Hand-over note: robot base for a schools rental firm

The customer hires robot sets to schools and clubs. They need a four-wheel drive robot chassis: a rolling base to which each school adds its own controller, motor driver and cells. We would supply 3,000 a year.

**How it gets used**
- Lessons last an hour and are stop-start, on dry indoor floors from vinyl to carpet tile (friction up to 0.8).
- Pupils drive into furniture and hold wheels with the power on. A jam must not strip the drive.
- Between hires, a clerk with hand tools must change a wheel or a complete drive within 15 minutes.

**What it must do**
- Carry 2 kg anywhere on top.
- Give 0.078 N m, running, at each wheel.
- Reach at least 1 m/s unladen on fresh alkaline cells.
- Turn on the spot, fully laden too.
- Straddle loose cables and bricks 18 mm high.

**What it must fit**
- A case compartment 200 mm long, 180 mm wide and 90 mm high.
- No more than 700 g without cells, since pupils carry several at once.
- AA cells (14.5 x 50.5 mm), 7.5 V nominal in alkaline. Rechargeable AAs must work too.
- Controller boards of many hole patterns, on M2.5 screws, without drilling.
- A standard hobby servo for a sensor mast, sunk into the top: opening 40.5 x 21 mm, screws 48 x 10 mm apart.

**Our side**
We build small robot kits. Our moulds stop at palm-sized pieces. One person assembles each unit at a bench, so nobody is free to hold a nut on the far side of a wall.

---

**What the floor and the pupils ask**

The base weighs 0.61 kg, its cells 0.12 kg and the payload 2 kg: 2.7 kg, or 6.7 N a wheel when centred. With the payload over a rear corner of the deck, 51 mm off the centreline, the front pair bears only about 1 N and the nearer rear wheel carries up to 20 × 114.5/127 + 7.1/2, about 22 N. That sizes shafts and bearings. A held wheel sees stall torque, estimated at 0.29 N m on a stiff 7.2 V supply. That sizes the teeth.

**1. Steer by speed difference.** A steering linkage needs another actuator and rods for pupils to bend. I drive the left and right pairs at different speeds, with no linkage and no suspension. The price is scrub in tight turns (see the check).

**2. Wheels of 78 mm on a 116 mm wheelbase.** This gives 194 mm overall and 38 mm between the tyres. On 100 mm the base would tip with the payload at the deck's rear edge (see the check). Below the axle come half a 23 mm gearbox, a 1.5 mm gap, a 2 mm floor and 2.4 mm screw heads: 17.4 mm. That leaves 39 − 17.4 = 21.6 mm of clearance. A 65 mm wheel would leave 15.1 mm and ground on the bricks.

**3. Motors across the frame.** Each gearbox reaches 38 mm from its axle. With the 25 mm motor in line behind it, two would need 126 mm between axles 116 mm apart. Pointing outward, they would make the base 242 mm long. I therefore set each motor parallel to its output shaft. With 3.5 mm for solder tabs and lead grips, two opposed units take 2 × (18.8 + 25 + 3.5) = 94.6 mm of the 98 mm between the walls.

**4. A ratio of 48:1.** The motor is a bought size 130, turning at 15,400 rpm at 7.2 V. A speed of 1 m/s is 245 rpm at the wheel, so the ratio must stay near or below 60. At its 0.85 A running current the motor delivers about 1.6 mN m after gear losses, and 0.078 N m then needs 48.

**5. Four meshes, three of them on two axes.** Three equal meshes would need a last wheel of 36 teeth. At module 0.8 that is 28.8 mm across, or 33 mm with its tooth tips and the case's walls, in a 30 mm gap between floor and deck. Four meshes of 9:30, 10:30, 10:24 and 10:20 give exactly 48.
- The last three share a 12 mm centre distance, so their gears stack on one steel pin and on the output shaft.
- Modules rise from 0.5 to 0.8 with the load. At stall the last mesh carries 0.29/0.008 = 36 N. I estimate 50 MPa in the worst tooth, still to be tested.
- Acetal always meets nylon, because unlike plastics wear better together. The third gear is glass-filled nylon, as it bears the 36 N.

**6. A shaft in plain bores.** The brass shaft is 5.85 mm in a 6 mm bore 5 mm long, and its 3.35 mm tail runs in a 3.5 mm bore. At 22 N on the wheel the outer bore carries 41 N, or 41/(5.85 × 5) = 1.4 MPa. That suits greased nylon without a bush. A collar on the shaft stops it pulling out.

**7. A folded channel under a flat deck.** A moulded tub of 154 × 102 mm is beyond our moulds. I use 2 mm 5052-H32 aluminium for both pieces. The channel holds all four axles in one piece.
- Opposed units leave only 3.4 mm end to end, while each shaft reaches 14.5 mm past the wall's inner face. The second unit of a pair could not enter a closed hole, so the axle notches are open at the top and the units drop in.
- Standoffs of 30 mm leave 5.5 mm over the 23 mm gearboxes for the nuts of boards, and 3 mm between the rear motors and the battery holder's screws. The rear pair stands midway between the axles, in the 40 mm between gearboxes and ahead of the battery holder.
- The deck overhangs this pair by 69 mm. With 20 N on its rear edge, the 25.1 mm of metal left at mid-length sees 1,380/16.7 = 83 MPa. The side walls lie 0.3 mm below and catch the deck as it sags.

**8. Slots for unknown boards.** Thirty-two lengthwise deck slots, 3 mm wide, and twelve more at the corners take M2.5 screws. The servo opening lies across the deck at mid-length, between the motors and ahead of the battery holder. Lengthwise it would spare eight more slots and longer cross slots, but leave a servo only 9 mm of depth over the front motors. I gave up the slots. A second opening of 16 × 21 mm, ahead of the first, lets the motor plugs up past a servo.

**9. Wheels that come off with one screw.** The hub slides onto two flats on the shaft, which carry the torque. An M3 screw with a locking patch clamps it to the shaft's end. The rubber tyre is moulded 1.5 mm smaller than the rim and grips by stretch.

**10. One wiring for all four drives.** Each motor has a red and a black lead of 150 mm to a keyed plug, with red always on the marked tab. Both wheels of a side then turn the same way, and one gearmotor serves any corner. Slack lies on the floor under the motors. The plugs lift out through the servo opening or, ahead of a servo, through their own. No lead crosses a moving joint.

**Making 3,000 bases, 12,000 drives**

- Channel and deck: laser cut, black anodised. The channel is folded twice.
- Gear cases, covers, gears, pinions, hubs and straps: injection moulded. This asks for draft, even walls, and slides or jaws at the motor seat and the tyre groove.
- Tyres: compression moulded natural rubber.
- Output shafts: turned from brass bar, flats milled, end tapped M3.
- Bought: motors, gear pins, screws, nuts, standoffs, an open holder for five AA cells, leads and plugs.

**Assembly by one pair of hands**

1. Press the pinion on the motor and the output gear on its shaft.
2. Press two lock nuts into the gear cover, where ribs hold them, so the wall bolts need no second person.
3. Stack pin, gears and shaft in the cover, grease them, close the case and drive two screws.
4. Push the motor into its collar, hook the strap over it, thread the leads and solder them.
5. Drop each unit into the channel and fit its two bolts from outside.
6. Fit the standoffs and lay the plugs at mid-floor.
7. Screw the battery holder to the deck, and the deck to the standoffs.
8. Stretch on the tyres, slide on the wheels and fit their screws to 0.1 N m above the patch's drag.

To change a drive, take off the wheel and the deck, pull the plug, remove two bolts and lift the unit out.

**Check against the brief**

- Payload of 2 kg anywhere: met on the open deck at rest, **missed** over the battery holder. The deck bears it, at 83 MPa against a yield of at least 160 MPa. On a 100 mm wheelbase the base's own 6.9 N, about 42 mm ahead of the rear axle, would balance 20 N only up to 14 mm behind it, and over the last 5 mm of deck the base would tip. On 116 mm, 7.1 × 50 outweighs 20 × 11 N mm at rest, and the school's controller must start and stop it gently, to be tested. The open battery holder covers most of the rear half, so a load there must stand on a plate on posts, still to be laid out so that the cells can be changed.
- Wheel torque of 0.078 N m: met on one wheel at the motors' rated current, and on all four only at a crawl, on fresh alkaline cells. Four wheels at once draw 3.4 A and pull alkaline cells to about 7.5 − 3.4 × 1.1 = 3.8 V. A motor rated from 6 V would be well out of its range there, so I specify one rated from 2.5 to 9 V. After 1 V lost in the driver it gets 2.8 V, of which its winding (7.2 V/2.8 A at stall, 2.6 ohm) takes 0.85 × 2.6 = 2.2 V. The 0.6 V left turns the wheel at 320 × 0.6/7.2 = 27 rpm, about 0.1 m/s. Once the cells have lost those 0.6 V, at 6.9 V, four loaded wheels stop: **missed** on part-used alkalines. I must hold the driver's loss well below 1 V, or call for rechargeables there, and it must be tested on part-used cells.
- Speed of 1 m/s: to be tested with the school's driver. Without its loss, 1.3 m/s at 7.2 V, about 1.25 on fresh alkalines and close to 1.0 on rechargeables. A loss of 1 V takes 1.3/7.2 = 0.18 m/s and leaves 1.07 on alkalines, too close on estimated resistances; if it falls short, the driver must lose less.
- Turning on the spot, laden: **missed** on carpet. It needs 0.8 × 6.7 N × 58/86 × 39 mm = 0.14 N m a wheel, over the rating. It pivots unladen (0.037 N m), with up to about 0.8 kg, or on smooth floors. Otherwise it must steer in wide arcs. The front wheels must become omni wheels, whose hubs and width are still to be worked out, and be tested on carpet.
- Clearance of 18 mm: met, 21.6 mm under the screw heads.
- Compartment: met, 194 × 158 × 78 mm, with the loose battery leads 1 mm higher; the omni wheels must keep within its 180 mm of width. The wheel screws stand about 6 mm outside the tyres and will meet door frames first.
- Mass of 700 g: met, 605 g; to be weighed again with the changes still to come, above all the omni wheels.
- AA supply: met with fresh alkaline cells, 7.5 V; with rechargeables to be tested. They fit, and four loaded wheels pull their 6 V to 6 − 3.4 × 0.5 = 4.3 V. Behind the driver that leaves 3.3 V, within the motors' range from 2.5 V.
- M2.5 boards without drilling: to be tested with the schools' boards. Slots over the gearboxes have 5.5 mm beneath them, enough for a 2 mm nut and the screw's end; standoffs of 25 mm would leave only 0.5 mm. The battery holder covers most of the rear slots.
- Sunk servo: met. Opening and screws fit, and the floor lies 32 mm below the deck's top, where a standard servo reaches about 28 mm below its ears. It pushes the slack of the motor leads aside by up to 2 mm. The plugs must be drawn up through their own opening before it goes in, or it would shut them in; the rear ones then have about 60 mm of lead above the deck.
- Jammed wheel: teeth to be tested. Nothing in the base protects the motor, which can burn fingers, so the school's driver must switch off a side that stays above 1.7 A. Each motor must also get a thermal cut-out, chosen by tests with one and with four wheels held.
- Drive change in 15 minutes, knocks against furniture, and an hour's lesson on one set of cells: to be tested.
- Dry indoor use: met. The gearbox joint has no gasket, so wet floors are excluded.
- There is no brake, encoder or stop button. Pulling the battery plug cuts the drives.

**Hot motors come first**

The model that follows has no thermal cut-outs, omni wheels or plate over the cells yet. All hold up its release, first the cut-outs, which keep pupils from harm. Together they may add 95 g at most.

design.py (build123d, millimetres) builds the pieces and their assembly, and ends with product, the parts list, where each made piece names the folder of its shop programs. Its other words: bodies: what moves as one, the first standing still; joins: how the copies of a body hold; joints: a tree, each at 0 in the pose drawn; flexible: thin and springy; couples: gears, screws, belts and cables; rolls: how it runs on the floor; cables: drawn only; order: each copy with the way it comes from, and how far; show: about six seconds of the product at work; along: threaded on before the wire is fixed; carries: the load of its use; yearly: how many are made in a year; spec: the ratings, loads, sizes and flows of such a product; drives: what moves each axis; tools: tool points with their payload. Part 1 of 2:

FILE: design.py
import math

from build123d import *


# ---------------------------------------------------------------- layout
WHEELBASE = 116  # the deck ends 11 behind the rear axle, so that 2 kg on its edge doesn't tip the base
TRACK = 127  # 145 across the tyres; they pass the bolts' heads at 1.6, of which the shaft's tilt and end play take 0.5
TYRE_D = 78
AXLE_Z = TYRE_D / 2
EDGE = 0.3  # lead-in of bores, pins and shaft ends
DRAFT, LEAST_DRAFT = 1, 0.6
CRUSH_R, CRUSH = 0.5, 0.045  # crush ribs in moulded seats: their radius, and how far they stand into what they grip
# corner: (end, side, angle of its wheel, angle of its tyre)
CORNERS = {"front left": (-1, -1, 0, 3), "rear left": (1, -1, -10, -1.5), "rear right": (1, 1, 0, 0), "front right": (-1, 1, -6, 3)}

# ---------------------------------------------------------------- frame
FRAME_L = 154  # the rear end mirrors the front
DECK_L = 138
FRAME_W = 102
SHEET = 2
BEND_R = 2
CORNER_R = 1
CUT_R = 0.5  # corners of the window
FLOOR_Z = 24  # ground clearance
STANDOFF_L = 30  # leaves 5.5 over the gearboxes for the nuts of boards
STANDOFF_AF = 5.5
STANDOFF_THREAD = 8  # depth at each end
WALL_GAP = 0.3  # the deck seats on the standoffs even where a wall is folded high
WALL_H = SHEET + STANDOFF_L - WALL_GAP
DECK_Z = FLOOR_Z + SHEET + STANDOFF_L  # underside
DECK_TOP = DECK_Z + SHEET
M3_CLEAR = 3.2
M25_CLEAR = 2.7
FRAME_HOLE, WALL_HOLE = 3.4, 3.1  # for M3 and M2.5, wide enough for the scatter of cut sheet and the swell of nylon
FRONT_POSTS = [(-63, side * 25) for side in (-1, 1)]  # between the motor leads and the gearboxes
REAR_POSTS = [(0, side * 43) for side in (-1, 1)]
POSTS = FRONT_POSTS + REAR_POSTS
SLOT_W = 3
BANK_L = 12.6
BANK_X = (-28, -12, 12, 28)  # the last bank lies under the holder
BANK_ROWS = 5
BANK_Y = 16.5  # first row
BANK_PITCH = 6.6
FLOOR_ROWS = 4  # the floor has the same banks, short of its bends
CROSS_SLOT_Y = (30, REAR_POSTS[1][1])  # centres of its ends
WINDOW_X = 0  # seat of a standard servo, across the deck between the motors: body 40.5 x 21, screws 48 x 10
WINDOW = (21, 40.5)
WINDOW_NOTCH = (7, 44.5)
SERVO_HOLES = (10, 48)
SERVO_ROOM = (12, 24)  # the deck has no bank slots centred within this
HATCH_X, HATCH = -24, (16, 21)  # lets the motors' plugs up ahead of a servo
SMALL_HOLE = 2.8
HORN_X = -51.5  # pattern for a servo's cross horn
HORN_D = 7.8
HORN_SLOT = (5, 2.8)
HORN_SLOT_R = 8
# one corner's fixing points; the three other corners mirror it
CORNER_SLOTS = [(56.5, 39), (50.7, 34)]
CORNER_SLOT_L = 13.5
CORNER_HOLES = [(50.7, 44.5, SMALL_HOLE), (45.7, 42, SMALL_HOLE), (56.5, 29, SMALL_HOLE), (53.5, 25, 2.2), (38, 25, 2.2)]
DIAGONAL_AT = (44.5, 27)
DIAGONAL_L = 21.5
DIAGONAL_ANGLE = 120
AXLE_NOTCH = 9.6  # open to the top, so that each gearmotor drops in past the one opposite

# ---------------------------------------------------------------- wheel (z along the axle, outward, from its middle plane)
TYRE_W = 18
TREAD_W = 16
SHOULDER_R = 2
CARCASS_D = 58.6  # root of the lugs
SIDEWALL_D = (54, 60)  # between these the side wall is widest
LUGS = 40  # in each of two staggered rows
LUG_TIP = 3.3
LUG_ROOT = 2.8
TYRE_STRETCH = 1.5  # moulded this much smaller than the rim, which it grips with 1.4 N m; drawn as moulded
RIM_D = 51
RIM_W = 17
RIM_BORE = 42
RIM_RECESS_D = 44.5
RIM_RECESS = 1
BED_D = 47
FLANGE_T = 2
FLANGE_SLOPE = 0.15  # draft of the bed's flanks
PETALS = 6
PETAL_R = 13  # each petal is two arcs
PETAL_CENTRE = (4.2, 8)
RIB_T = 1.5  # in the middle plane
CELL_R = 0.4  # corners between the ribs
BOSS_D = 10
BOSS_END, BOSS_EDGE_R = 13, 0.6
EJECTOR_D, EJECTOR_DEPTH = 2, 0.2  # marks on the rim's inner face, one at each petal
HUB_PLAY = 0.05  # the socket slides onto the shaft by hand; its flats drive, and the centre screw clamps it
WHEEL_SCREW_L = 22
WHEEL_SCREW_GRIP = 9  # thread in the shaft, which stands 8.5 deep in the hub's parallel socket
WHEEL_Z = TRACK / 2 - (FRAME_W / 2 - SHEET)  # middle plane, from the gearbox's mounting face

# ---------------------------------------------------------------- gearmotor (origin on the axle at its mounting face, x toward the motor, z outward)
# meshes from the motor on: (teeth of the pinion, teeth of the wheel, module, pressure angle, shift of the pinion, shift of the wheel, addendum of the wheel)
# 30/9 x 30/10 x 24/10 x 20/10 = 48; the last three share the centres of pin and shaft, which the 10:24 pair reaches by its shifts.
# Contact ratios are 1.35 to 1.42. With every float and 0.1 of scatter the centres open by 0.225, 0.325, 0.325 and 0.25, and the long teeth of the wheels keep it over 1.1.
MESHES = [(9, 30, 0.5, 20, 0.35, -0.35, 1.25), (10, 30, 0.6, 20, 0.35, -0.35, 1.3), (10, 24, 0.7, 20, 0.35, -0.2, 1.25), (10, 20, 0.8, 25, 0.15, -0.15, 1.1)]
PINION_ADDENDUM, TIP_CLEARANCE, ROOT_ROUND, BACKLASH = 0.95, 0.2, 0.25, 0.16  # in modules
RATIOS = [wheel / pinion for pinion, wheel, *_ in MESHES]
CENTRES = [module * (pinion + wheel) / 2 for pinion, wheel, module, *_ in MESHES]
PIN_X = CENTRES[1]
MOTOR_X = PIN_X + CENTRES[0]
END_PLAY = 0.2  # at each thrust face of the housing
# gears: (z of the back face, width of the wheel, overall width); loaded at their tips, the teeth bear 13 MPa at the rated torque and 50 at stall
FIRST_GEAR = (-15.9, 1.5, 4.6)
SECOND_GEAR = (-13.8, 2, 5.9)
THIRD_GEAR = (-11.2, 2.8, 8.1)
OUTPUT_GEAR_Z, OUTPUT_GEAR_W = -7.8, 4.6
PINION_Z, PINION_W = -16.6, 3.5
GEAR_EDGE = 0.2
THRUST_D, THRUST_H = (4.4, 5.2), 0.3  # plain rings that end the first and second gears' pinions, so that no tooth end rubs the next gear
GATE_R, GATE_DIMPLE = 5.2, (2.4, 1.8, 0.6)  # each wheel's gate lies sunk in its back, outside the neighbouring pinion: mouth, floor, depth
PIN_D, PIN_L, PIN_Z = 2, 16, -17.3
RUNNING_PLAY = 0.15
PRESS_FIT = 0.05  # centres a gear; a knurl or two flats carry the torque
OUTER_BEARING = 6  # plain greased bore
INNER_BEARING = 3.5  # plain greased bore
SHAFT_D = OUTER_BEARING - RUNNING_PLAY
SHAFT_TAIL_D = INNER_BEARING - RUNNING_PLAY
SHAFT_AF = 4.8  # across the flats
SHAFT_START = PIN_Z
SHAFT_END = WHEEL_Z + BOSS_END - WHEEL_SCREW_L + WHEEL_SCREW_GRIP
SHAFT_FLAT_L = 9.5
COLLAR_D, COLLAR_T = 7.6, 1
COLLAR_Z = OUTPUT_GEAR_Z + OUTPUT_GEAR_W
M3_TAP_DRILL = 2.5
SHAFT_THREAD = WHEEL_SCREW_GRIP + 1.5
SHAFT_DRILLED = SHAFT_THREAD + 1.5

BOX_W = 23
BOX_T = 18.8
BOX_HALF = BOX_T / 2
BOX_TAIL = 38
BOX_NOSE_R, BOX_TAIL_R, BOX_EDGE_R = 5, 2, 0.6
ROOM_R, ROOM_FLOOR_R = 0.8, 0.4  # inside corners
BOX_WALL, BOX_FLOOR = 1.3, 1.5
NOSE_BOLT_X = -14.8
TAIL_BOLT_X = 34.2
NOSE_BOLT_L, TAIL_BOLT_L = 20, 25
LUG_D = 5.6
NUT_BOSS, NUT_BOSS_R = 8.4, 3.2  # the boss of the tail bolt's nut has a rounded end
NUT_TURN = 30  # its flats face the motor and the tail
NUT_POCKET_PLAY, NUT_POCKET_H = 0.2, 2.2  # each lock nut is pressed between three ribs of a closed pocket, and stays with the gearmotor
LUG_H = BOX_T - (TAIL_BOLT_L - NOSE_BOLT_L)
CASE_SCREWS = [(24, side * 7.6) for side in (-1, 1)]
CASE_SCREW_SEAT = 2.4  # plastic under the head
CASE_SCREW_WELL, CASE_SCREW_CLEAR, CASE_SCREW_PILOT = 4.5, 2.4, 1.8
WELL_BOSS, PILOT_BOSS = 6.8, 4.4
PEGS = [(-8.6, side * 8.6) for side in (-1, 1)]
PEG_BOSS, PEG_R, PEG_HOLE, PEG_L = 3.2, 0.6, 1.6, 2
PILOT_D, PILOT_H = 9, 3  # bearing boss that passes through the wall's notch
PIN_BOSS, TAIL_BOSS = 4.4, 5.6
SEAT_H, SEAT_WALL, SEAT_PLAY = 8, 1.2, 0.1  # collar round the motor
SEAT_RIB_Y = 4  # two ribs on each flat of the collar and one on each round keep the motor from rocking
MOTOR_PILOT = 6.2  # centres the motor's boss and passes its pinion of 5.8
HOOK_W, HOOK_OUT, HOOK_L, HOOK_LAND = 3, 0.8, 3.2, 0.7
HOOK_Z = 4.7  # catch face, from the cover's face
LEDGE_H, LEDGE_OUT = NUT_POCKET_H, 1  # under each hook
STRAP_W, STRAP_T, STRAP_R, STRAP_BAR = 9, 1, 1, 2.2
STRAP_HOLE = 6.4  # passes the end cap's boss
STRAP_STRETCH = 0.4  # moulded this much short, so that it presses the motor home; drawn into the end cap
RELIEF_D, RELIEF_BAR = 1.2, 4  # two eyes grip the leads and take their pull off the solder tabs

# size 130 motor, parallel to the axle, with its flats upright
MOTOR_D, MOTOR_AF = 20.1, 15.1
MOTOR_CAN, MOTOR_CAP = 20, 5
MOTOR_BOSS, MOTOR_BOSS_H = 6.1, 1.6
MOTOR_SHAFT, MOTOR_SHAFT_L = 2, 6.5  # the shaft ends 1.1 short of the third gear
KNURL_D, KNURL_RIBS = 2.15, 12  # straight knurl under the pinion
STAKE_W, STAKE_L, STAKE_T = 2.4, 2.5, 0.6  # tabs of the can that hold the end cap
TERMINAL_Y = 6.6  # the plus tab lies at +y
PLUS_MARK_X, PLUS_MARK = -3, (1.4, 0.3)  # dimple beside the plus tab
TERMINAL = (2, 0.4, 3)
SEAT_X = MOTOR_AF / 2 + SEAT_PLAY + SEAT_WALL  # outer flats of the collar

# ---------------------------------------------------------------- battery holder, for five AA cells (IEC R6: 14.5 x 50.5)
HOLDER_X = 42
HOLDER_L, HOLDER_H = 57.5, 16
CELLS, CELL_PITCH, CELL_D = 5, 15.3, 14.5
BAY_W = CELL_D + 0.2
HOLDER_END, HOLDER_SIDE = 1.6, 1.2
HOLDER_FLOOR = 2.4
CELL_Z = HOLDER_FLOOR + CELL_D / 2
BAYS = [(k - (CELLS - 1) / 2) * CELL_PITCH for k in range(CELLS)]
HOLDER_W = 2 * BAYS[-1] + BAY_W + 2 * HOLDER_SIDE
HOLDER_IN = HOLDER_L / 2 - HOLDER_END
DIVIDER_LOW, DIVIDER_FLAT, DIVIDER_RAMP = 9, 4, 9.7
FINGER_NOTCH, FINGER_R = (16.5, 5.8), 1.5
END_NOTCH = (3.5, 5)
EAR_R = 2.5
EAR_LEAN = 1  # the ears curve in only so far that the largest cell snaps past them by 0.8
HOLDER_SCREWS = [(0, BAYS[1]), (0, BAYS[3])]
RIVET_D, RIVET_HEAD, RIVET_HEAD_H, RIVET_ROLL = 2.4, 5, 0.8, 3.8
LINK_T = 0.3
SPRING_L, SPRING_WIRE, SPRING_TURNS = 12, 0.6, 5
SPRING_BASE, SPRING_TIP = 9.4, 5
EYE_TURNS, EYE_PLAY = 2, 0.1
LEAD_D = 1.5
LEAD_GROOVE = 1.8  # takes the black lead under the tray
GROOVE = [(-HOLDER_L / 2, 25), (HOLDER_L / 2, -15)]  # its ends
TAG_L = 4.5
PLUG = (14, 8, 3.2)  # three ways at 2.5, 8 A: plus in the middle, minus at the side
PLUG_PITCH = 2.5
PLUG_KEY = 0.7  # two bevelled edges let it in one way only
BATTERY_PLUG_AT = (30.5, 20.5)
MOTOR_PLUG_AT = (12.5, 7.5)  # the four lie on the floor at the edges of the deck's window, each in its motor's quarter

# ---------------------------------------------------------------- screws: (thread, head diameter, head height) to ISO 7045
PAN_M3, PAN_M25, PAN_ST22 = (3, 5.6, 2.4), (2.5, 5, 2.1), (2.2, 4.2, 1.8)
FRAME_SCREW_L = 8
CASE_SCREW_L = 9.5
SUNK_HEAD = 6.72  # ISO 10642 M3
NUT_M3, LOCK_NUT_M25 = (5.5, 2.4), (5, 2)  # across flats, height
SCREW_FLANGE = (7.5, 0.7)  # DIN 967 M3

UP = (Align.CENTER, Align.CENTER, Align.MIN)
DOWN = (Align.CENTER, Align.CENTER, Align.MAX)


def polar(radius, angle):
    return radius * math.cos(angle), radius * math.sin(angle)


def rims(part, diameter, z):
    """The circular edges of that diameter, give or take its draft, at that height."""
    return [e for e in part.edges().filter_by(GeomType.CIRCLE) if e.is_closed and abs(2 * e.radius - diameter) < 0.15 and abs(e.arc_center.Z - z) < 0.01]


def drafted(sketch, start, end, angle=DRAFT):
    """The sketch, at its size at height start, drawn to height end; it narrows on the way, or widens if the angle is negative."""
    root = Plane((0, 0, start), z_dir=(0, 0, math.copysign(1, end - start)))
    with BuildPart() as prism:
        extrude(Pos(Z=start) * sketch, amount=abs(end - start), dir=root.z_dir)
        draft(prism.faces().filter_by(Axis.Z, reverse=True), root, angle)
    return prism.part


def boss(x, y, diameter, start, end, angle=DRAFT):
    """A round, drafted boss or core pin from its root at start to its face at end."""
    with BuildSketch() as section:
        with Locations((x, y)):
            Circle(diameter / 2)
    return drafted(section.sketch, start, end, angle)


def crush_ribs(crests, floor, mouth):
    """Undrafted round ribs from a seat's floor to a lead-in near its mouth; each crest is (x, y, angle toward the wall) on the face that it grips."""
    length = abs(mouth - floor) - EDGE
    with BuildPart() as ribs:
        with BuildSketch(Plane.XY.offset(floor)):
            with Locations(*[Vector(x, y) + polar(CRUSH_R - CRUSH, math.radians(angle)) for x, y, angle in crests]):
                Circle(CRUSH_R)
        extrude(amount=math.copysign(length, mouth - floor))
        chamfer(ribs.edges().filter_by(GeomType.CIRCLE).group_by(Axis.Z)[-1 if mouth > floor else 0], EDGE)
    return ribs.part


# ================================================================ frame
def bank_places(rows):
    return [(x, side * (BANK_Y + row * BANK_PITCH)) for x in BANK_X for side in (-1, 1) for row in range(rows)]


def horn_pattern():
    with BuildSketch() as horn:
        Circle(HORN_D / 2)
        with PolarLocations(HORN_SLOT_R, 4):
            SlotOverall(*HORN_SLOT)
    return horn.sketch


def make_deck():
    with BuildSketch() as corner:
        with Locations(*CORNER_SLOTS):
            SlotOverall(CORNER_SLOT_L, SLOT_W, rotation=90)
        with Locations(DIAGONAL_AT):
            SlotOverall(DIAGONAL_L, SLOT_W, rotation=DIAGONAL_ANGLE)
        for x, y, d in CORNER_HOLES:
            with Locations((x, y)):
                Circle(d / 2)
        mirror(about=Plane.XZ)
        mirror(about=Plane.YZ)
    with BuildSketch() as window:
        Rectangle(*WINDOW)
        Rectangle(*WINDOW_NOTCH)
        fillet(window.vertices(), CUT_R)
        with GridLocations(*SERVO_HOLES, 2, 2):
            Circle(SMALL_HOLE / 2)
    with BuildPart() as deck:
        with BuildSketch():
            RectangleRounded(DECK_L, FRAME_W, CORNER_R)
            add(corner.sketch, mode=Mode.SUBTRACT)
            with Locations((WINDOW_X, 0)):
                add(window.sketch, mode=Mode.SUBTRACT)
            with Locations((HORN_X, 0)):
                add(horn_pattern(), mode=Mode.SUBTRACT)
            with Locations((HATCH_X, 0)):
                RectangleRounded(*HATCH, CUT_R, mode=Mode.SUBTRACT)
            with Locations(*[(x, y) for x, y in bank_places(BANK_ROWS) if abs(x) > SERVO_ROOM[0] or abs(y) > SERVO_ROOM[1]]):
                SlotOverall(BANK_L, SLOT_W, mode=Mode.SUBTRACT)
            with GridLocations(0, sum(CROSS_SLOT_Y), 1, 2):
                SlotCenterToCenter(CROSS_SLOT_Y[1] - CROSS_SLOT_Y[0], M3_CLEAR, rotation=90, mode=Mode.SUBTRACT)
            with Locations(*FRONT_POSTS, *[(HOLDER_X + x, y) for x, y in HOLDER_SCREWS]):
                Circle(FRAME_HOLE / 2, mode=Mode.SUBTRACT)
        extrude(amount=SHEET)
    return deck.part


def wall_outline():
    """A side wall above its bend, from the underside of the floor."""
    foot, axle = BEND_R + SHEET, AXLE_Z - FLOOR_Z
    with BuildSketch() as wall:
        with Locations((0, foot)):
            Rectangle(FRAME_L, WALL_H - foot, align=(Align.CENTER, Align.MIN))
        with Locations(*[(end * WHEELBASE / 2, axle + WALL_H / 2) for end in (-1, 1)]):
            SlotCenterToCenter(WALL_H, AXLE_NOTCH, rotation=90, mode=Mode.SUBTRACT)
        fillet(wall.vertices().group_by(Axis.Y)[-1], CORNER_R)
        with Locations(*[(end * (WHEELBASE / 2 - x), axle) for end in (-1, 1) for x in (NOSE_BOLT_X, TAIL_BOLT_X)]):
            Circle(WALL_HOLE / 2, mode=Mode.SUBTRACT)
        with Locations((0, axle)):
            add(horn_pattern(), mode=Mode.SUBTRACT)
    return wall.sketch


def make_channel():
    foot = BEND_R + SHEET
    with BuildPart() as channel:
        with BuildSketch(Plane.YZ):  # floor and both bends
            with Locations((0, WALL_H / 2)):
                RectangleRounded(FRAME_W, WALL_H, foot)
                RectangleRounded(FRAME_W - 2 * SHEET, WALL_H - 2 * SHEET, BEND_R, mode=Mode.SUBTRACT)
            Rectangle(FRAME_W, 2 * foot, mode=Mode.INTERSECT)
        extrude(amount=FRAME_L / 2, both=True)
        with BuildSketch(Plane.XZ.offset(FRAME_W / 2 - SHEET), Plane.XZ.offset(-FRAME_W / 2)):
            add(wall_outline())
        extrude(amount=SHEET, dir=(0, -1, 0))
        with BuildSketch():
            with Locations(*bank_places(FLOOR_ROWS)):
                SlotOverall(BANK_L, SLOT_W)
            with Locations(*POSTS):
                Circle(FRAME_HOLE / 2)
        extrude(amount=SHEET, mode=Mode.SUBTRACT)
    return channel.part


# ================================================================ wheel
def flatted(diameter, across):
    with BuildSketch() as section:
        Circle(diameter / 2)
        Rectangle(across, diameter, mode=Mode.INTERSECT)
    return section.sketch


def hub_cells():
    """The openings that the petals leave between boss and rim."""
    with BuildSketch() as petal:
        for grow, mode in ((RIB_T / 2, Mode.ADD), (-RIB_T / 2, Mode.SUBTRACT)):
            with BuildSketch(mode=mode):
                with Locations(PETAL_CENTRE):
                    Circle(PETAL_R + grow)
                with Locations((-PETAL_CENTRE[0], PETAL_CENTRE[1])):
                    Circle(PETAL_R + grow, mode=Mode.INTERSECT)
    with BuildSketch() as gaps:
        Circle(RIM_BORE / 2)
        Circle(BOSS_D / 2, mode=Mode.SUBTRACT)
        with PolarLocations(0, PETALS):
            add(petal.sketch, mode=Mode.SUBTRACT)
    with BuildSketch() as cells:
        add([face for face in gaps.faces() if face.area > RIB_T**2])
        fillet(cells.vertices(), CELL_R)
    return cells.faces()


def make_hub():
    half, rib, bed = RIM_W / 2, RIM_W / 2 - RIM_RECESS, RIM_W / 2 - FLANGE_T
    lean = math.tan(math.radians(DRAFT))
    floor = SHAFT_END - WHEEL_Z
    cells = hub_cells()
    with BuildPart() as hub:
        with BuildSketch(Plane.XZ) as section:
            Polygon((0, -half), (BOSS_D / 2 - lean * RIM_RECESS, -half), (BOSS_D / 2, -rib), (RIM_RECESS_D / 2, -rib), (RIM_RECESS_D / 2 + EDGE, -half),
                    (RIM_D / 2, -half), (RIM_D / 2, -bed - FLANGE_SLOPE), (BED_D / 2, -bed), (BED_D / 2, bed), (RIM_D / 2, bed + FLANGE_SLOPE), (RIM_D / 2, half),
                    (RIM_RECESS_D / 2 + EDGE, half), (RIM_RECESS_D / 2, rib), (BOSS_D / 2, rib), (BOSS_D / 2 - lean * (BOSS_END - rib), BOSS_END), (0, BOSS_END), align=None)
            fillet([v for v in section.vertices() if v.X > 1 and v.Y > BOSS_END - 0.01], BOSS_EDGE_R)
        revolve(axis=Axis.Z)
        for way in (1, -1):  # the cells widen from the middle plane to both faces
            add([drafted(cell, 0, way * rib, -DRAFT) for cell in cells], mode=Mode.SUBTRACT)
        extrude(Pos(Z=-half) * flatted(SHAFT_D + HUB_PLAY, SHAFT_AF + HUB_PLAY), amount=half + floor, mode=Mode.SUBTRACT)
        chamfer(hub.faces().filter_by(Axis.Z).group_by(Axis.Z)[0].sort_by(SortBy.AREA)[0].inner_wires()[0].edges(), EDGE)
        add(boss(0, 0, M3_CLEAR, floor, BOSS_END, -LEAST_DRAFT), mode=Mode.SUBTRACT)
        with Locations((0, 0, -half)), PolarLocations((RIM_D + RIM_RECESS_D) / 4 + EDGE / 2, PETALS, 90):
            Cylinder(EJECTOR_D / 2, EJECTOR_DEPTH, align=UP, mode=Mode.SUBTRACT)
    return hub.part


def make_tyre():
    half, bed = TYRE_W / 2, RIM_W / 2 - FLANGE_T
    bore, lip = (BED_D - TYRE_STRETCH) / 2, (RIM_D - TYRE_STRETCH) / 2
    root, past = CARCASS_D / 2, TYRE_D / 2 + 1
    gap_root = math.pi * CARCASS_D / LUGS - LUG_ROOT
    gap_tip = math.pi * TYRE_D / LUGS - LUG_TIP
    gap_past = gap_root + (gap_tip - gap_root) * (past - root) / (TYRE_D / 2 - root)
    with BuildSketch() as gaps:
        with PolarLocations(0, LUGS, start_angle=180 / LUGS):
            Polygon((root, -gap_root / 2), (past, -gap_past / 2), (past, gap_past / 2), (root, gap_root / 2), align=None)
    with BuildPart() as tyre:
        with BuildSketch(Plane.XZ) as section:
            side = [(bore, bed), (lip, bed + FLANGE_SLOPE), (lip, RIM_W / 2 - EDGE), *[(d / 2, half) for d in SIDEWALL_D], (TYRE_D / 2, TREAD_W / 2)]
            Polygon(*[(r, -z) for r, z in side], *side[::-1], align=None)
            fillet(section.vertices().group_by(Axis.X)[-1], SHOULDER_R)
        revolve(axis=Axis.Z)
        extrude(gaps.sketch, amount=TYRE_W, dir=(0, 0, 1), mode=Mode.SUBTRACT)
        extrude(Rot(Z=180 / LUGS) * gaps.sketch, amount=TYRE_W, dir=(0, 0, -1), mode=Mode.SUBTRACT)
    return tyre.part


# ================================================================ gears
def gear_outline(teeth, module, pressure_angle, shift, addendum, mate_addendum, start_angle):
    """Involute spur teeth, the first of them at start_angle; under the base circle the flanks are radial, clear of the mate's tips, and the roots round."""
    alpha, pitch = math.radians(pressure_angle), module * teeth / 2
    base, tip, root = pitch * math.cos(alpha), pitch + module * (addendum + shift), pitch - module * (mate_addendum + TIP_CLEARANCE - shift)
    thickness = module * (math.pi / 2 + 2 * shift * math.tan(alpha) - BACKLASH / 2)

    def half_angle(r):
        roll = math.acos(min(base / r, 1))
        return thickness / (2 * pitch) + math.tan(alpha) - alpha - math.tan(roll) + roll

    foot = root + module * ROOT_ROUND
    start = max(base, foot)
    radii = (start, (start + tip) / 2, tip)
    step = 2 * math.pi / teeth
    with BuildLine() as tooth:
        for way in (-1, 1):
            ThreePointArc(*[polar(r, way * half_angle(r)) for r in radii])
            if start > foot:
                Line(*[polar(r, way * half_angle(r)) for r in (foot, start)])
        ThreePointArc(*[polar(tip, way * half_angle(tip)) for way in (-1, 0, 1)])
        ThreePointArc(polar(foot, half_angle(foot)), polar(root, step / 2), polar(foot, step - half_angle(foot)))
    with BuildSketch() as outline:
        make_face([place * edge for place in PolarLocations(0, teeth, start_angle).local_locations for edge in tooth.edges()])
    return outline.sketch


def pinion_outline(mesh):
    """It has a gap on -x."""
    teeth, _, module, angle, shift, _, wheel_addendum = MESHES[mesh]
    return gear_outline(teeth, module, angle, shift, PINION_ADDENDUM, wheel_addendum, 180 + 180 / teeth)


def wheel_outline(mesh):
    """It has a tooth on +x."""
    _, teeth, module, angle, _, shift, addendum = MESHES[mesh]
    return gear_outline(teeth, module, angle, shift, addendum, PINION_ADDENDUM, 0)


def gate_dimple():
    mouth, floor, depth = GATE_DIMPLE
    with BuildPart() as dimple:
        with Locations((GATE_R, 0)):
            Cone(mouth / 2, floor / 2, depth, align=UP)
    return dimple.part


def compound_gear(mesh, widths, bore, thrust_d=None):
    """The wheel of one mesh with the pinion of the next."""
    _, wheel_w, overall = widths
    with BuildPart() as gear:
        extrude(wheel_outline(mesh), amount=wheel_w, dir=(0, 0, 1))
        extrude(pinion_outline(mesh + 1), amount=overall - THRUST_H if thrust_d else overall, dir=(0, 0, 1))
        if thrust_d:
            Cylinder(thrust_d / 2, overall, align=UP)
        Cylinder(bore / 2, overall, align=UP, mode=Mode.SUBTRACT)
        add(gate_dimple(), mode=Mode.SUBTRACT)
        chamfer(rims(gear, bore, 0), EDGE)
        chamfer(rims(gear, bore, overall), GEAR_EDGE)
    return gear.part


def make_first_gear():
    return compound_gear(0, FIRST_GEAR, PIN_D + RUNNING_PLAY, THRUST_D[0])


def make_second_gear():
    return compound_gear(1, SECOND_GEAR, INNER_BEARING, THRUST_D[1])


def make_third_gear():
    return compound_gear(2, THIRD_GEAR, PIN_D + RUNNING_PLAY)


def make_output_gear():
    with BuildPart() as gear:
        extrude(wheel_outline(3), amount=OUTPUT_GEAR_W, dir=(0, 0, 1))
        extrude(flatted(SHAFT_D - PRESS_FIT, SHAFT_AF), amount=OUTPUT_GEAR_W, mode=Mode.SUBTRACT)
        chamfer(gear.faces().sort_by(Axis.Z)[-1].inner_wires()[0].edges(), EDGE)
        add(gate_dimple(), mode=Mode.SUBTRACT)
    return gear.part


def make_motor_pinion():
    with BuildPart() as pinion:
        extrude(pinion_outline(0), amount=PINION_W, dir=(0, 0, 1))
        Cylinder((MOTOR_SHAFT - PRESS_FIT) / 2, PINION_W, align=UP, mode=Mode.SUBTRACT)
        chamfer(rims(pinion, MOTOR_SHAFT - PRESS_FIT, 0), GEAR_EDGE)
    return pinion.part


def make_output_shaft():
    """z = 0 lies in the gearbox's mounting face."""
    with BuildPart() as shaft:
        with BuildSketch(Plane.XZ):
            Polygon((0, SHAFT_START), (SHAFT_TAIL_D / 2, SHAFT_START), (SHAFT_TAIL_D / 2, OUTPUT_GEAR_Z), (SHAFT_D / 2, OUTPUT_GEAR_Z), (SHAFT_D / 2, COLLAR_Z),
                    (COLLAR_D / 2, COLLAR_Z), (COLLAR_D / 2, COLLAR_Z + COLLAR_T), (SHAFT_D / 2, COLLAR_Z + COLLAR_T), (SHAFT_D / 2, SHAFT_END), (0, SHAFT_END), align=None)
        revolve(axis=Axis.Z)
        chamfer(rims(shaft, SHAFT_TAIL_D, SHAFT_START) + rims(shaft, SHAFT_D, OUTPUT_GEAR_Z) + rims(shaft, SHAFT_D, SHAFT_END), EDGE)
        for z, length in ((OUTPUT_GEAR_Z, OUTPUT_GEAR_W), (SHAFT_END - SHAFT_FLAT_L, SHAFT_FLAT_L)):  # flats for the gear and for the hub
            with Locations(*[(side * (SHAFT_AF + SHAFT_D) / 2, 0, z) for side in (-1, 1)]):
                Box(SHAFT_D, SHAFT_D, length, align=UP, mode=Mode.SUBTRACT)
        with Locations((0, 0, SHAFT_END)):
            Cylinder(PAN_M3[0] / 2, SHAFT_THREAD, align=DOWN, mode=Mode.SUBTRACT)  # M3
            Cylinder(M3_TAP_DRILL / 2, SHAFT_DRILLED, align=DOWN, mode=Mode.SUBTRACT)
    return shaft.part


# ================================================================ gearbox (both halves have z = 0 in their joint)
def box_outline():
    with BuildSketch() as outline:
        with Locations((-BOX_W / 2, 0)):
            Rectangle(BOX_TAIL + BOX_W / 2, BOX_W, align=(Align.MIN, Align.CENTER))
        fillet(outline.vertices().group_by(Axis.X)[0], BOX_NOSE_R)
        fillet(outline.vertices().group_by(Axis.X)[-1], BOX_TAIL_R)
    return outline.sketch


def gear_room(screw_boss):
    """The pocket of either half, which goes round the bosses of screws and pegs."""
    side, tail = BOX_W / 2 - BOX_WALL, BOX_TAIL - BOX_WALL
    with BuildSketch() as room:
        with Locations((-side, 0)):
            Rectangle(side + tail, 2 * side, align=(Align.MIN, Align.CENTER))
        fillet(room.vertices().group_by(Axis.X)[0], BOX_NOSE_R - BOX_WALL)
        with Locations((TAIL_BOLT_X + LUG_D / 2, 0)):
            SlotCenterToCenter(LUG_D, LUG_D, mode=Mode.SUBTRACT)
        with Locations(*[(x, y + math.copysign(screw_boss / 2, y)) for x, y in CASE_SCREWS]):
            SlotCenterToCenter(screw_boss, screw_boss, rotation=90, mode=Mode.SUBTRACT)
        with Locations(*PEGS):
            Circle(PEG_BOSS / 2, mode=Mode.SUBTRACT)
        fillet([v for v in room.vertices() if v.X > tail - 0.01 or v.X > PIN_X and abs(v.Y) > side - 0.01], ROOM_R)
        fillet([v for v in room.vertices() if any(math.dist((v.X, v.Y), peg) < PEG_BOSS / 2 + 0.01 for peg in PEGS)], PEG_R)
    return room.sketch


def box_half(way, screw_boss, lug_d, lug_h, tail_boss=None):
    """Shell, lugs and bolt holes of the half that lies toward way."""
    with BuildSketch() as lug:
        with Locations((NOSE_BOLT_X, 0)):
            Circle(lug_d / 2)
            Rectangle(-NOSE_BOLT_X - BOX_W / 2 + BOX_WALL / 2, lug_d, align=(Align.MIN, Align.CENTER))
    with BuildPart() as room:
        add(drafted(gear_room(screw_boss), 0, way * (BOX_HALF - BOX_FLOOR)))
        fillet(room.faces().sort_by(Axis.Z)[-1 if way > 0 else 0].edges(), ROOM_FLOOR_R)
    with BuildPart() as half:
        add(drafted(box_outline(), 0, way * BOX_HALF))
        fillet(half.faces().sort_by(Axis.Z)[-1 if way > 0 else 0].edges(), BOX_EDGE_R)
        add(drafted(lug.sketch, 0, way * lug_h))
        if tail_boss:
            add(tail_boss)
        add(room.part, mode=Mode.SUBTRACT)
        add([boss(x, 0, M25_CLEAR, way * high, 0, -LEAST_DRAFT) for x, high in ((NOSE_BOLT_X, lug_h), (TAIL_BOLT_X, BOX_HALF))], mode=Mode.SUBTRACT)
    return half.part


def make_gear_case():
    """The half that lies against the frame."""
    floor = BOX_HALF - BOX_FLOOR
    thrust = BOX_HALF + COLLAR_Z + COLLAR_T + END_PLAY
    pin_face = BOX_HALF + THIRD_GEAR[0] + THIRD_GEAR[2] + END_PLAY
    with BuildPart() as case:
        add(box_half(1, WELL_BOSS, LUG_D, BOX_HALF))
        add([boss(0, 0, PILOT_D, floor, thrust), boss(0, 0, PILOT_D, BOX_HALF, BOX_HALF + PILOT_H), boss(PIN_X, 0, PIN_BOSS, floor, pin_face)])
        add(boss(0, 0, OUTER_BEARING, BOX_HALF + PILOT_H, thrust, -LEAST_DRAFT), mode=Mode.SUBTRACT)
        with Locations((PIN_X, 0)):
            Cylinder(PIN_D / 2, BOX_HALF + PIN_Z + PIN_L + END_PLAY, align=UP, mode=Mode.SUBTRACT)
        with Locations(*PEGS):
            Cylinder(PEG_HOLE / 2, PEG_L + EDGE, align=UP, mode=Mode.SUBTRACT)
        chamfer(rims(case, OUTER_BEARING, thrust) + rims(case, PILOT_D, BOX_HALF + PILOT_H), EDGE)
        chamfer(rims(case, PIN_D, pin_face), GEAR_EDGE)
        with Locations(*CASE_SCREWS):
            Cylinder(CASE_SCREW_CLEAR / 2, BOX_HALF, align=UP, mode=Mode.SUBTRACT)
        add([boss(x, y, CASE_SCREW_WELL, CASE_SCREW_SEAT, BOX_HALF, -LEAST_DRAFT) for x, y in CASE_SCREWS], mode=Mode.SUBTRACT)
    return case.part


def nut_pocket(x, seat):
    """The room of a lock nut under its seat, with a lead-in and three crush ribs."""
    flat, mouth = LOCK_NUT_M25[0] / 2, seat - NUT_POCKET_H
    with BuildSketch() as section:
        with Locations((x, 0)):
            RegularPolygon(flat + NUT_POCKET_PLAY / 2, 6, major_radius=False, rotation=NUT_TURN)
    with BuildPart() as pocket:
        extrude(Pos(Z=seat) * section.sketch, amount=NUT_POCKET_H, dir=(0, 0, -1))
        add(drafted(section.sketch, mouth + EDGE, mouth, -30))
        add(Pos(X=x) * crush_ribs([(*polar(flat, math.radians(angle)), angle) for angle in (60, 180, 300)], seat, mouth), mode=Mode.SUBTRACT)
    return pocket.part


def make_gear_cover():
    """The half that carries the motor."""
    floor = BOX_FLOOR - BOX_HALF
    pin_face, tail_face = (BOX_HALF + gear[0] - END_PLAY for gear in (FIRST_GEAR, SECOND_GEAR))
    fit, outside = 2 * SEAT_PLAY, 2 * (SEAT_PLAY + SEAT_WALL)
    root = SEAT_X - SEAT_WALL / 2
    with BuildSketch() as tail_boss:
        with Locations((MOTOR_X + root, 0)):
            Rectangle(BOX_TAIL - MOTOR_X - root, NUT_BOSS, align=(Align.MIN, Align.CENTER))
        fillet(tail_boss.vertices().group_by(Axis.X)[-1], NUT_BOSS_R)
    with BuildPart() as cover:
        add(box_half(-1, PILOT_BOSS, NUT_BOSS, LUG_H - BOX_HALF + NUT_POCKET_H, drafted(tail_boss.sketch, 0, -BOX_HALF - NUT_POCKET_H)))
        add([boss(0, 0, TAIL_BOSS, floor, tail_face), boss(PIN_X, 0, PIN_BOSS, floor, pin_face)])
        with BuildPart(), Locations((MOTOR_X, 0)):  # collar round the motor
            add(drafted(flatted(MOTOR_D + outside, MOTOR_AF + outside), floor, -BOX_HALF - SEAT_H, LEAST_DRAFT))
            add(drafted(flatted(MOTOR_D + fit, MOTOR_AF + fit), floor, -BOX_HALF - SEAT_H, -LEAST_DRAFT), mode=Mode.SUBTRACT)
        chamfer(cover.faces().sort_by(Axis.Z)[0].inner_wires()[0].edges(), EDGE)
        on_flats = [(way * MOTOR_AF / 2, side * SEAT_RIB_Y, 90 - 90 * way) for way in (-1, 1) for side in (-1, 1)]
        on_rounds = [(0, side * MOTOR_D / 2, 90 * side) for side in (-1, 1)]
        add(Pos(X=MOTOR_X) * crush_ribs(on_flats + on_rounds, -BOX_HALF, -BOX_HALF - SEAT_H))
        with BuildSketch(Plane.XZ.shift_origin((MOTOR_X, 0, -BOX_HALF))):  # ledges and hooks for the strap
            Polygon((root, 0), (root, -LEDGE_H), (SEAT_X + LEDGE_OUT, -LEDGE_H), (SEAT_X + LEDGE_OUT, 0), align=None)
            Polygon((root, -HOOK_Z), (root, -HOOK_Z - HOOK_L), (SEAT_X + HOOK_OUT, -HOOK_Z - HOOK_LAND), (SEAT_X + HOOK_OUT, -HOOK_Z), align=None)
            mirror(about=Plane.YZ)
        extrude(amount=HOOK_W / 2, both=True)
        for x, seat in ((NOSE_BOLT_X, BOX_HALF - LUG_H), (TAIL_BOLT_X, -BOX_HALF)):
            add(nut_pocket(x, seat), mode=Mode.SUBTRACT)
        with Locations((MOTOR_X, 0)):
            Cylinder(MOTOR_PILOT / 2, BOX_HALF, align=DOWN, mode=Mode.SUBTRACT)
        chamfer(rims(cover, MOTOR_PILOT, -BOX_HALF), EDGE)
        add([boss(x, y, CASE_SCREW_PILOT, 0, -BOX_HALF, LEAST_DRAFT) for x, y in CASE_SCREWS], mode=Mode.SUBTRACT)
        add(boss(0, 0, INNER_BEARING, BOX_HALF + SHAFT_START - END_PLAY, tail_face, -LEAST_DRAFT), mode=Mode.SUBTRACT)
        with Locations((PIN_X, 0, BOX_HALF + PIN_Z - END_PLAY)):
            Cylinder(PIN_D / 2, BOX_HALF, align=UP, mode=Mode.SUBTRACT)
        chamfer(rims(cover, INNER_BEARING, tail_face), EDGE)
        chamfer(rims(cover, PIN_D, pin_face), GEAR_EDGE)
        with Locations(*PEGS):
            Cylinder((PEG_HOLE - RUNNING_PLAY) / 2, PEG_L, align=UP)
        chamfer(rims(cover, PEG_HOLE - RUNNING_PLAY, PEG_L), EDGE)
    return cover.part


def make_motor_strap():
    """Its bridge lies on z = 0, behind the motor's end cap; the legs rise to the hooks, and one carries the leads' eyes."""
    catch = MOTOR_CAN + MOTOR_CAP - HOOK_Z - STRAP_STRETCH
    with BuildPart() as strap:
        with BuildSketch(Plane.XZ):
            RectangleRounded(2 * (SEAT_X + STRAP_T), 2 * (catch + STRAP_T), STRAP_R + STRAP_T, align=(Align.CENTER, Align.MIN))
            with Locations((0, STRAP_T)):
                RectangleRounded(2 * SEAT_X, 2 * catch, STRAP_R, align=(Align.CENTER, Align.MIN), mode=Mode.SUBTRACT)
            Rectangle(4 * SEAT_X, 2 * (STRAP_T + catch + STRAP_BAR), mode=Mode.INTERSECT)
        extrude(amount=STRAP_W / 2, both=True)
        Cylinder(STRAP_HOLE / 2, 2 * STRAP_T, mode=Mode.SUBTRACT)
        with BuildSketch(Plane.YZ):
            with Locations((0, STRAP_T + catch)):
                Rectangle(HOOK_W + 2 * EDGE, HOOK_L + 2 * EDGE, align=(Align.CENTER, Align.MAX))
        extrude(amount=2 * SEAT_X, both=True, mode=Mode.SUBTRACT)
        with BuildSketch(Plane.YZ.offset(SEAT_X)):
            with Locations((0, STRAP_T - STRAP_STRETCH - TERMINAL[2] / 2)):
                SlotCenterToCenter(2 * TERMINAL_Y, RELIEF_BAR)
                Rectangle(STRAP_W, RELIEF_BAR, align=(Align.CENTER, Align.MIN))
                with GridLocations(2 * TERMINAL_Y, 0, 2, 1):
                    Circle(RELIEF_D / 2, mode=Mode.SUBTRACT)
        extrude(amount=STRAP_T)
    return strap.part


# ================================================================ motor (bought; z = 0 at the can's front)
def make_motor_can():
    with BuildPart() as can:
        extrude(flatted(MOTOR_D, MOTOR_AF), amount=-MOTOR_CAN)
        fillet(can.faces().sort_by(Axis.Z)[-1].edges(), 0.9)
        Cylinder(MOTOR_BOSS / 2, MOTOR_BOSS_H, align=UP)
        Cylinder(MOTOR_SHAFT / 2 + 0.02, 2 * MOTOR_CAN, mode=Mode.SUBTRACT)
        with Locations(*[(0, side * (MOTOR_D / 2 - STAKE_T), -MOTOR_CAN) for side in (-1, 1)]):
            Box(STAKE_W, STAKE_T, STAKE_L, align=DOWN)
    return can.part


def make_motor_cap():
    with BuildPart() as cap:
        extrude(flatted(MOTOR_D, MOTOR_AF), amount=-MOTOR_CAP)
        fillet(cap.faces().sort_by(Axis.Z)[0].edges(), 0.8)
        with GridLocations(0, MOTOR_D, 1, 2):
            Box(STAKE_W + 0.6, 3 * STAKE_T, MOTOR_CAP, align=DOWN, mode=Mode.SUBTRACT)
        Cylinder(MOTOR_BOSS / 2, MOTOR_CAP + MOTOR_BOSS_H, align=DOWN)
        Cylinder(MOTOR_SHAFT / 2 + 0.02, MOTOR_CAP, align=DOWN, mode=Mode.SUBTRACT)
        with Locations((PLUS_MARK_X, TERMINAL_Y, -MOTOR_CAP)):
            Cylinder(PLUS_MARK[0] / 2, PLUS_MARK[1], align=UP, mode=Mode.SUBTRACT)
    return cap.part


def make_motor_terminal():
    with BuildPart() as terminal:
        Box(*TERMINAL, align=DOWN)
    return terminal.part


def make_motor_shaft():
    with BuildPart() as shaft:
        with Locations((0, 0, MOTOR_SHAFT_L)):
            Cylinder(MOTOR_SHAFT / 2, MOTOR_SHAFT_L + MOTOR_CAN + MOTOR_CAP - END_PLAY, align=DOWN)
        chamfer(shaft.edges().filter_by(GeomType.CIRCLE), GEAR_EDGE)
        with BuildSketch(Plane.XY.offset(BOX_T + PINION_Z)):
            Polygon(*[polar(d / 2, math.pi * k / KNURL_RIBS) for k, d in enumerate((KNURL_D, MOTOR_SHAFT - PRESS_FIT) * KNURL_RIBS)], align=None)
        extrude(amount=PINION_W)
    return shaft.part


# ================================================================ battery holder (bought; z = 0 at its underside)
SPRING_END = [1 if k % 2 == 0 else -1 for k in range(CELLS)]  # the end of each bay that takes the cell's minus


def holder_section(half, bottom):
    """Across the tray, so wide to each side: from the foot of the end notches up, its ears curve in over the outer cells."""
    foot = HOLDER_H - END_NOTCH[1]
    with BuildSketch(Plane.YZ) as section:
        with BuildLine():
            Polyline((0, bottom), (half, bottom), (half, foot))
            TangentArc((half, foot), (half - EAR_LEAN, HOLDER_H), tangent=(0, 1))
            Line((half - EAR_LEAN, HOLDER_H), (0, HOLDER_H))
            mirror(about=Plane.YZ)
        make_face()
    return section.sketch


def make_holder_tray():
    low = HOLDER_IN - DIVIDER_FLAT - DIVIDER_RAMP
    with BuildSketch(Plane.XZ) as side:
        Rectangle(HOLDER_L, HOLDER_H, align=(Align.CENTER, Align.MIN))
        with Locations((0, HOLDER_H)):
            RectangleRounded(FINGER_NOTCH[0], 2 * FINGER_NOTCH[1], FINGER_R, mode=Mode.SUBTRACT)
            with GridLocations(2 * HOLDER_IN - END_NOTCH[0], 0, 2, 1):
                SlotOverall(2 * END_NOTCH[1], END_NOTCH[0], rotation=90, mode=Mode.SUBTRACT)
        fillet([v for v in side.vertices() if v.Y > HOLDER_H - 0.01 and abs(v.X) < HOLDER_IN - 1], EAR_R)
    with BuildPart() as tray:
        extrude(holder_section(HOLDER_W / 2, 0), amount=HOLDER_IN, both=True)
        extrude(holder_section(HOLDER_W / 2 - HOLDER_SIDE, HOLDER_FLOOR), amount=HOLDER_IN, both=True, mode=Mode.SUBTRACT)
        extrude(side.sketch, amount=HOLDER_W, both=True, mode=Mode.INTERSECT)
        with BuildSketch(Plane.YZ.offset(HOLDER_IN), Plane.YZ.offset(-HOLDER_L / 2)) as end_wall:
            Rectangle(HOLDER_W, HOLDER_H, align=(Align.CENTER, Align.MIN))
            fillet(end_wall.vertices().group_by(Axis.Y)[-1], END_NOTCH[1])
        extrude(amount=HOLDER_END)
        with BuildSketch(*[Plane.XZ.offset(y + CELL_PITCH / 2) for y in BAYS[:-1]]):  # dividers
            edge = [(low, DIVIDER_LOW), (HOLDER_IN - DIVIDER_FLAT, HOLDER_H), (HOLDER_IN, HOLDER_H), (HOLDER_IN, HOLDER_FLOOR)]
            Polygon(*edge[::-1], *[(-x, z) for x, z in edge], align=None)
        extrude(amount=(CELL_PITCH - BAY_W) / 2, both=True)
        with BuildSketch(Plane.YZ):
            with Locations(*[(y, CELL_Z) for y in BAYS]):
                Circle(RIVET_D / 2)
        extrude(amount=HOLDER_L, both=True, mode=Mode.SUBTRACT)
        with Locations(*[(x, y, HOLDER_FLOOR) for x, y in HOLDER_SCREWS]):
            CounterSinkHole(M3_CLEAR / 2, SUNK_HEAD / 2, depth=HOLDER_FLOOR, counter_sink_angle=90)
        with BuildSketch():
            middle, run = (Vector(GROOVE[0]) + GROOVE[1]) / 2, Vector(GROOVE[1]) - GROOVE[0]
            SlotCenterPoint(middle, middle + 0.6 * run, LEAD_GROOVE)
        extrude(amount=LEAD_GROOVE, mode=Mode.SUBTRACT)
    return tray.part


def holder_rivet(under_head):
    """z = 0 at the end wall's inner face, z toward the cell."""
    with BuildPart() as rivet:
        with Locations((0, 0, under_head)):
            Cylinder(RIVET_HEAD / 2, RIVET_HEAD_H, align=UP)
            chamfer(rivet.edges().group_by(Axis.Z)[-1], EDGE)
            Cylinder(RIVET_D / 2, under_head + HOLDER_END + LINK_T, align=DOWN)
        with Locations((0, 0, -HOLDER_END - LINK_T)):
            Cylinder(RIVET_ROLL / 2, LINK_T, align=DOWN)
        Hole(RIVET_D / 2 - LINK_T)
    return rivet.part


def make_plus_rivet():
    return holder_rivet(0)


def make_spring_rivet():
    return holder_rivet(SPRING_WIRE)


def make_holder_spring():
    """A flat eye under its rivet, then a conical coil with closed ends, at its free length; a cell shortens it to 3 mm."""
    steps, closed, eye = 12, 1.2 * SPRING_WIRE, RIVET_D + SPRING_WIRE + EYE_PLAY
    points = []
    for k in range(-EYE_TURNS * steps, SPRING_TURNS * steps + 1):
        turns = k / steps
        if turns < 0:
            diameter, z = SPRING_BASE + (SPRING_BASE - eye) * turns / EYE_TURNS, 0
        else:
            opened = min(max((turns - 0.75) / (SPRING_TURNS - 2), 0), 1)
            diameter = SPRING_BASE + (SPRING_TIP - SPRING_BASE) * turns / SPRING_TURNS
            z = closed * turns + (SPRING_L - SPRING_WIRE - closed * SPRING_TURNS) * opened
        points.append((*polar(diameter / 2, 2 * math.pi * turns), z + SPRING_WIRE / 2))
    with BuildPart() as spring:
        with BuildLine():
            coil = Spline(*points)
        with BuildSketch(Plane(coil @ 0, z_dir=coil % 0)):
            Circle(SPRING_WIRE / 2)
        sweep(is_frenet=True)
    return spring.part


def make_holder_link():
    """Joins one bay's spring to the next bay's rivet."""
    with BuildPart() as link:
        with BuildSketch():
            SlotCenterToCenter(CELL_PITCH, RIVET_HEAD)
            with GridLocations(CELL_PITCH, 0, 2, 1):
                Circle(RIVET_D / 2, mode=Mode.SUBTRACT)
        extrude(amount=LINK_T)
    return link.part


def make_holder_tag():
    with BuildPart() as tag:
        with BuildSketch():
            Circle(RIVET_HEAD / 2)
            with Locations((TAG_L / 2, 0)):
                SlotCenterToCenter(TAG_L, RIVET_D)
            Circle(RIVET_D / 2, mode=Mode.SUBTRACT)
        extrude(amount=LINK_T)
    return tag.part


def make_plug():
    """Lies on z = 0; the leads enter at -x, the sockets open at +x."""
    with BuildPart() as plug:
        Box(*PLUG, align=UP)
        chamfer(plug.edges().filter_by(Axis.X).group_by(Axis.Z)[-1], PLUG_KEY)
        with Locations(*[(PLUG[0] / 2, way * PLUG_PITCH, PLUG[2] / 2) for way in (-1, 0, 1)]):
            Box(PLUG[0], 1, 1, mode=Mode.SUBTRACT)
    return plug.part


# ================================================================ standard parts
def pan_screw(size, length, flange=None):
    d, head, high = size
    with BuildPart() as screw:
        with BuildSketch(Plane.XZ):
            with BuildLine():
                Polyline((0, high), (0, -length), (0.38 * d, -length), (d / 2, 0.12 * d - length), (d / 2, 0), (head / 2, 0), (head / 2, 0.45 * high))
                RadiusArc((head / 2, 0.45 * high), (0.28 * head, high), -0.8 * high)
                Line((0.28 * head, high), (0, high))
            make_face()
        revolve(axis=Axis.Z)
        if flange:
            Cylinder(flange[0] / 2, flange[1], align=UP)
        with BuildSketch(Plane.XZ, Plane.YZ):  # cross recess
            Polygon((-0.26 * head, high), (-0.08 * head, 0.35 * high), (0.08 * head, 0.35 * high), (0.26 * head, high), align=None)
        extrude(amount=0.06 * head, both=True, mode=Mode.SUBTRACT)
    return screw.part


def make_frame_screw():
    return pan_screw(PAN_M3, FRAME_SCREW_L)


def make_nose_bolt():
    return pan_screw(PAN_M25, NOSE_BOLT_L)


def make_tail_bolt():
    return pan_screw(PAN_M25, TAIL_BOLT_L)


def make_case_screw():
    return pan_screw(PAN_ST22, CASE_SCREW_L)


def make_wheel_screw():
    return pan_screw(PAN_M3, WHEEL_SCREW_L, SCREW_FLANGE)


def make_holder_screw():
    d = PAN_M3[0]
    with BuildPart() as screw:
        Cylinder(d / 2, FRAME_SCREW_L, align=DOWN)
        chamfer(screw.edges().group_by(Axis.Z)[0], EDGE)
        Cone(d / 2, SUNK_HEAD / 2, (SUNK_HEAD - d) / 2, align=DOWN)
        with BuildSketch():
            RegularPolygon(1, 6, major_radius=False)
        extrude(amount=-1.2, mode=Mode.SUBTRACT)
    return screw.part


def hexagon(across, high, turn=0):
    """A hexagon with turned ends."""
    with BuildPart() as blank:
        Cylinder(0.59 * across, high, align=UP)
        chamfer(blank.edges().filter_by(GeomType.CIRCLE), 0.08 * across)
        with BuildSketch():
            RegularPolygon(across / 2, 6, major_radius=False, rotation=turn)
        extrude(amount=high, mode=Mode.INTERSECT)
    return blank.part


def make_holder_nut():
    with BuildPart() as nut:
        add(hexagon(*NUT_M3))
        Hole(PAN_M3[0] / 2)
    return nut.part


def make_lock_nut():
    with BuildPart() as nut:
        add(hexagon(*LOCK_NUT_M25))
        with Locations((0, 0, LOCK_NUT_M25[1])):
            Cone(2.35, 2, 0.75, align=UP)  # holds the nylon ring
        Hole(PAN_M25[0] / 2)
    return nut.part


def make_standoff():
    with BuildPart() as standoff:
        add(hexagon(STANDOFF_AF, STANDOFF_L, 30))
        with Locations((0, 0, 0), (0, 0, STANDOFF_L - STANDOFF_THREAD)):
            Cylinder(PAN_M3[0] / 2, STANDOFF_THREAD, align=UP, mode=Mode.SUBTRACT)
    return standoff.part


def make_gear_pin():
    with BuildPart() as pin:
        Cylinder(PIN_D / 2, PIN_L, align=UP)
        chamfer(pin.edges().filter_by(GeomType.CIRCLE), GEAR_EDGE)
    return pin.part


# ================================================================ places
def in_gearmotors(x=0, y=0, z=0, turned=lambda wheel: 0):
    """One place in each gearmotor; turned gives its angle from that of the wheel."""
    return [Location(Plane((end * WHEELBASE / 2, side * (FRAME_W / 2 - SHEET), AXLE_Z), (-end, 0, 0), (0, side, 0))) * Pos(x, y, z) * Rot(Z=turned(wheel))
            for end, side, wheel, _ in CORNERS.values()]


def geared(meshes, offset=0):
    """The angle of a gear that lies so many meshes ahead of the wheel."""
    return lambda wheel: offset + wheel * math.prod(-ratio for ratio in RATIOS[len(RATIOS) - meshes:])


def on_end_wall(end, y, outside=False):
    """On the holder's end wall at the cells' height, z pointing away from the wall and x across."""
    x, way = (HOLDER_L / 2, end) if outside else (HOLDER_IN, -end)
    return Location(Plane((HOLDER_X + end * x, y, DECK_TOP + CELL_Z), (0, -1, 0), (way, 0, 0)))

FLIP = Rot(X=180)
CAP_Z = -BOX_T - MOTOR_CAN - MOTOR_CAP
MOTOR_PLUGS = [Pos(end * MOTOR_PLUG_AT[0], side * MOTOR_PLUG_AT[1], FLOOR_Z + SHEET + PLUG[2]) * Rot(Z=-90 * side) * FLIP for end, side, *_ in CORNERS.values()]
BATTERY_PLUG = Pos(BATTERY_PLUG_AT[0], BATTERY_PLUG_AT[1] - PLUG[2] / 2, DECK_TOP + HOLDER_FLOOR + PLUG[1] / 2) * Rot(X=-90) * Rot(Z=180)

if __name__ == "__main__":
    deck, channel, standoff, frame_screw = make_deck(), make_channel(), make_standoff(), make_frame_screw()
    gear_case, gear_cover, case_screw, gear_pin = make_gear_case(), make_gear_cover(), make_case_screw(), make_gear_pin()
    first_gear, second_gear, third_gear = make_first_gear(), make_second_gear(), make_third_gear()
    output_gear, output_shaft, motor_pinion, motor_strap = make_output_gear(), make_output_shaft(), make_motor_pinion(), make_motor_strap()
    motor_can, motor_cap, motor_terminal, motor_shaft = make_motor_can(), make_motor_cap(), make_motor_terminal(), make_motor_shaft()
    nose_bolt, tail_bolt, lock_nut = make_nose_bolt(), make_tail_bolt(), make_lock_nut()
    hub, tyre, wheel_screw = make_hub(), make_tyre(), make_wheel_screw()
    holder_tray, holder_spring, plus_rivet, spring_rivet = make_holder_tray(), make_holder_spring(), make_plus_rivet(), make_spring_rivet()
    holder_link, holder_tag, holder_screw, holder_nut = make_holder_link(), make_holder_tag(), make_holder_screw(), make_holder_nut()
    plug = make_plug()
    assembly = Compound(children=[
        Pos(0, 0, FLOOR_Z) * channel,  # Channel-1
        Pos(0, 0, DECK_Z) * deck,  # Deck-1
        *[Pos(x, y, FLOOR_Z + SHEET) * standoff for x, y in POSTS],  # Standoff
        *[Pos(x, y, FLOOR_Z) * FLIP * frame_screw for x, y in POSTS],  # Frame screw
        *[Pos(x, y, DECK_TOP) * frame_screw for x, y in POSTS],  # Frame screw
        *[at * gear_case for at in in_gearmotors(z=-BOX_HALF)],  # Gear case
        *[at * gear_cover for at in in_gearmotors(z=-BOX_HALF)],  # Gear cover
        *[at * case_screw for x, y in CASE_SCREWS for at in in_gearmotors(x, y, CASE_SCREW_SEAT - BOX_HALF)],  # Case screw
        *[at * gear_pin for at in in_gearmotors(PIN_X, z=PIN_Z)],  # Gear pin
        *[at * motor_can for at in in_gearmotors(MOTOR_X, z=-BOX_T)],  # Motor can
        *[at * motor_cap for at in in_gearmotors(MOTOR_X, z=-BOX_T - MOTOR_CAN)],  # Motor cap
        *[at * motor_terminal for side in (-1, 1) for at in in_gearmotors(MOTOR_X, side * TERMINAL_Y, CAP_Z)],  # Motor terminal
        *[at * motor_shaft for at in in_gearmotors(MOTOR_X, z=-BOX_T)],  # Motor shaft
        *[at * motor_strap for at in in_gearmotors(MOTOR_X, z=CAP_Z - STRAP_T + STRAP_STRETCH)],  # Motor strap
        *[at * motor_pinion for at in in_gearmotors(MOTOR_X, z=PINION_Z, turned=geared(4))],  # Motor pinion
        *[at * first_gear for at in in_gearmotors(PIN_X, z=FIRST_GEAR[0], turned=geared(3))],  # First gear
        *[at * second_gear for at in in_gearmotors(z=SECOND_GEAR[0], turned=geared(2))],  # Second gear
        *[at * third_gear for at in in_gearmotors(PIN_X, z=THIRD_GEAR[0], turned=geared(1))],  # Third gear
        *[at * output_gear for at in in_gearmotors(z=OUTPUT_GEAR_Z, turned=geared(0))],  # Output gear
        *[at * output_shaft for at in in_gearmotors(turned=geared(0))],  # Output shaft
        *[at * nose_bolt for at in in_gearmotors(NOSE_BOLT_X, z=SHEET)],  # Nose bolt
        *[at * tail_bolt for at in in_gearmotors(TAIL_BOLT_X, z=SHEET)],  # Tail bolt
        *[at * FLIP * Rot(Z=NUT_TURN) * lock_nut for x, z in ((NOSE_BOLT_X, -LUG_H), (TAIL_BOLT_X, -BOX_T)) for at in in_gearmotors(x, z=z)],  # Lock nut
        *[at * hub for at in in_gearmotors(z=WHEEL_Z, turned=geared(0))],  # Hub
        *[at * Rot(Z=corner[3]) * tyre for at, corner in zip(in_gearmotors(z=WHEEL_Z), CORNERS.values())],  # Tyre
        *[at * wheel_screw for at in in_gearmotors(z=WHEEL_Z + BOSS_END, turned=geared(0, 30))],  # Wheel screw
        Pos(HOLDER_X, 0, DECK_TOP) * holder_tray,  # Holder tray-1
        *[on_end_wall(end, y) * holder_spring for end, y in zip(SPRING_END, BAYS)],  # Holder spring
        *[on_end_wall(end, y) * spring_rivet for end, y in zip(SPRING_END, BAYS)],  # Spring rivet
        *[on_end_wall(-end, y) * plus_rivet for end, y in zip(SPRING_END, BAYS)],  # Plus rivet
        *[on_end_wall(-end, y + CELL_PITCH / 2, True) * holder_link for end, y in zip(SPRING_END, BAYS[:-1])],  # Holder link
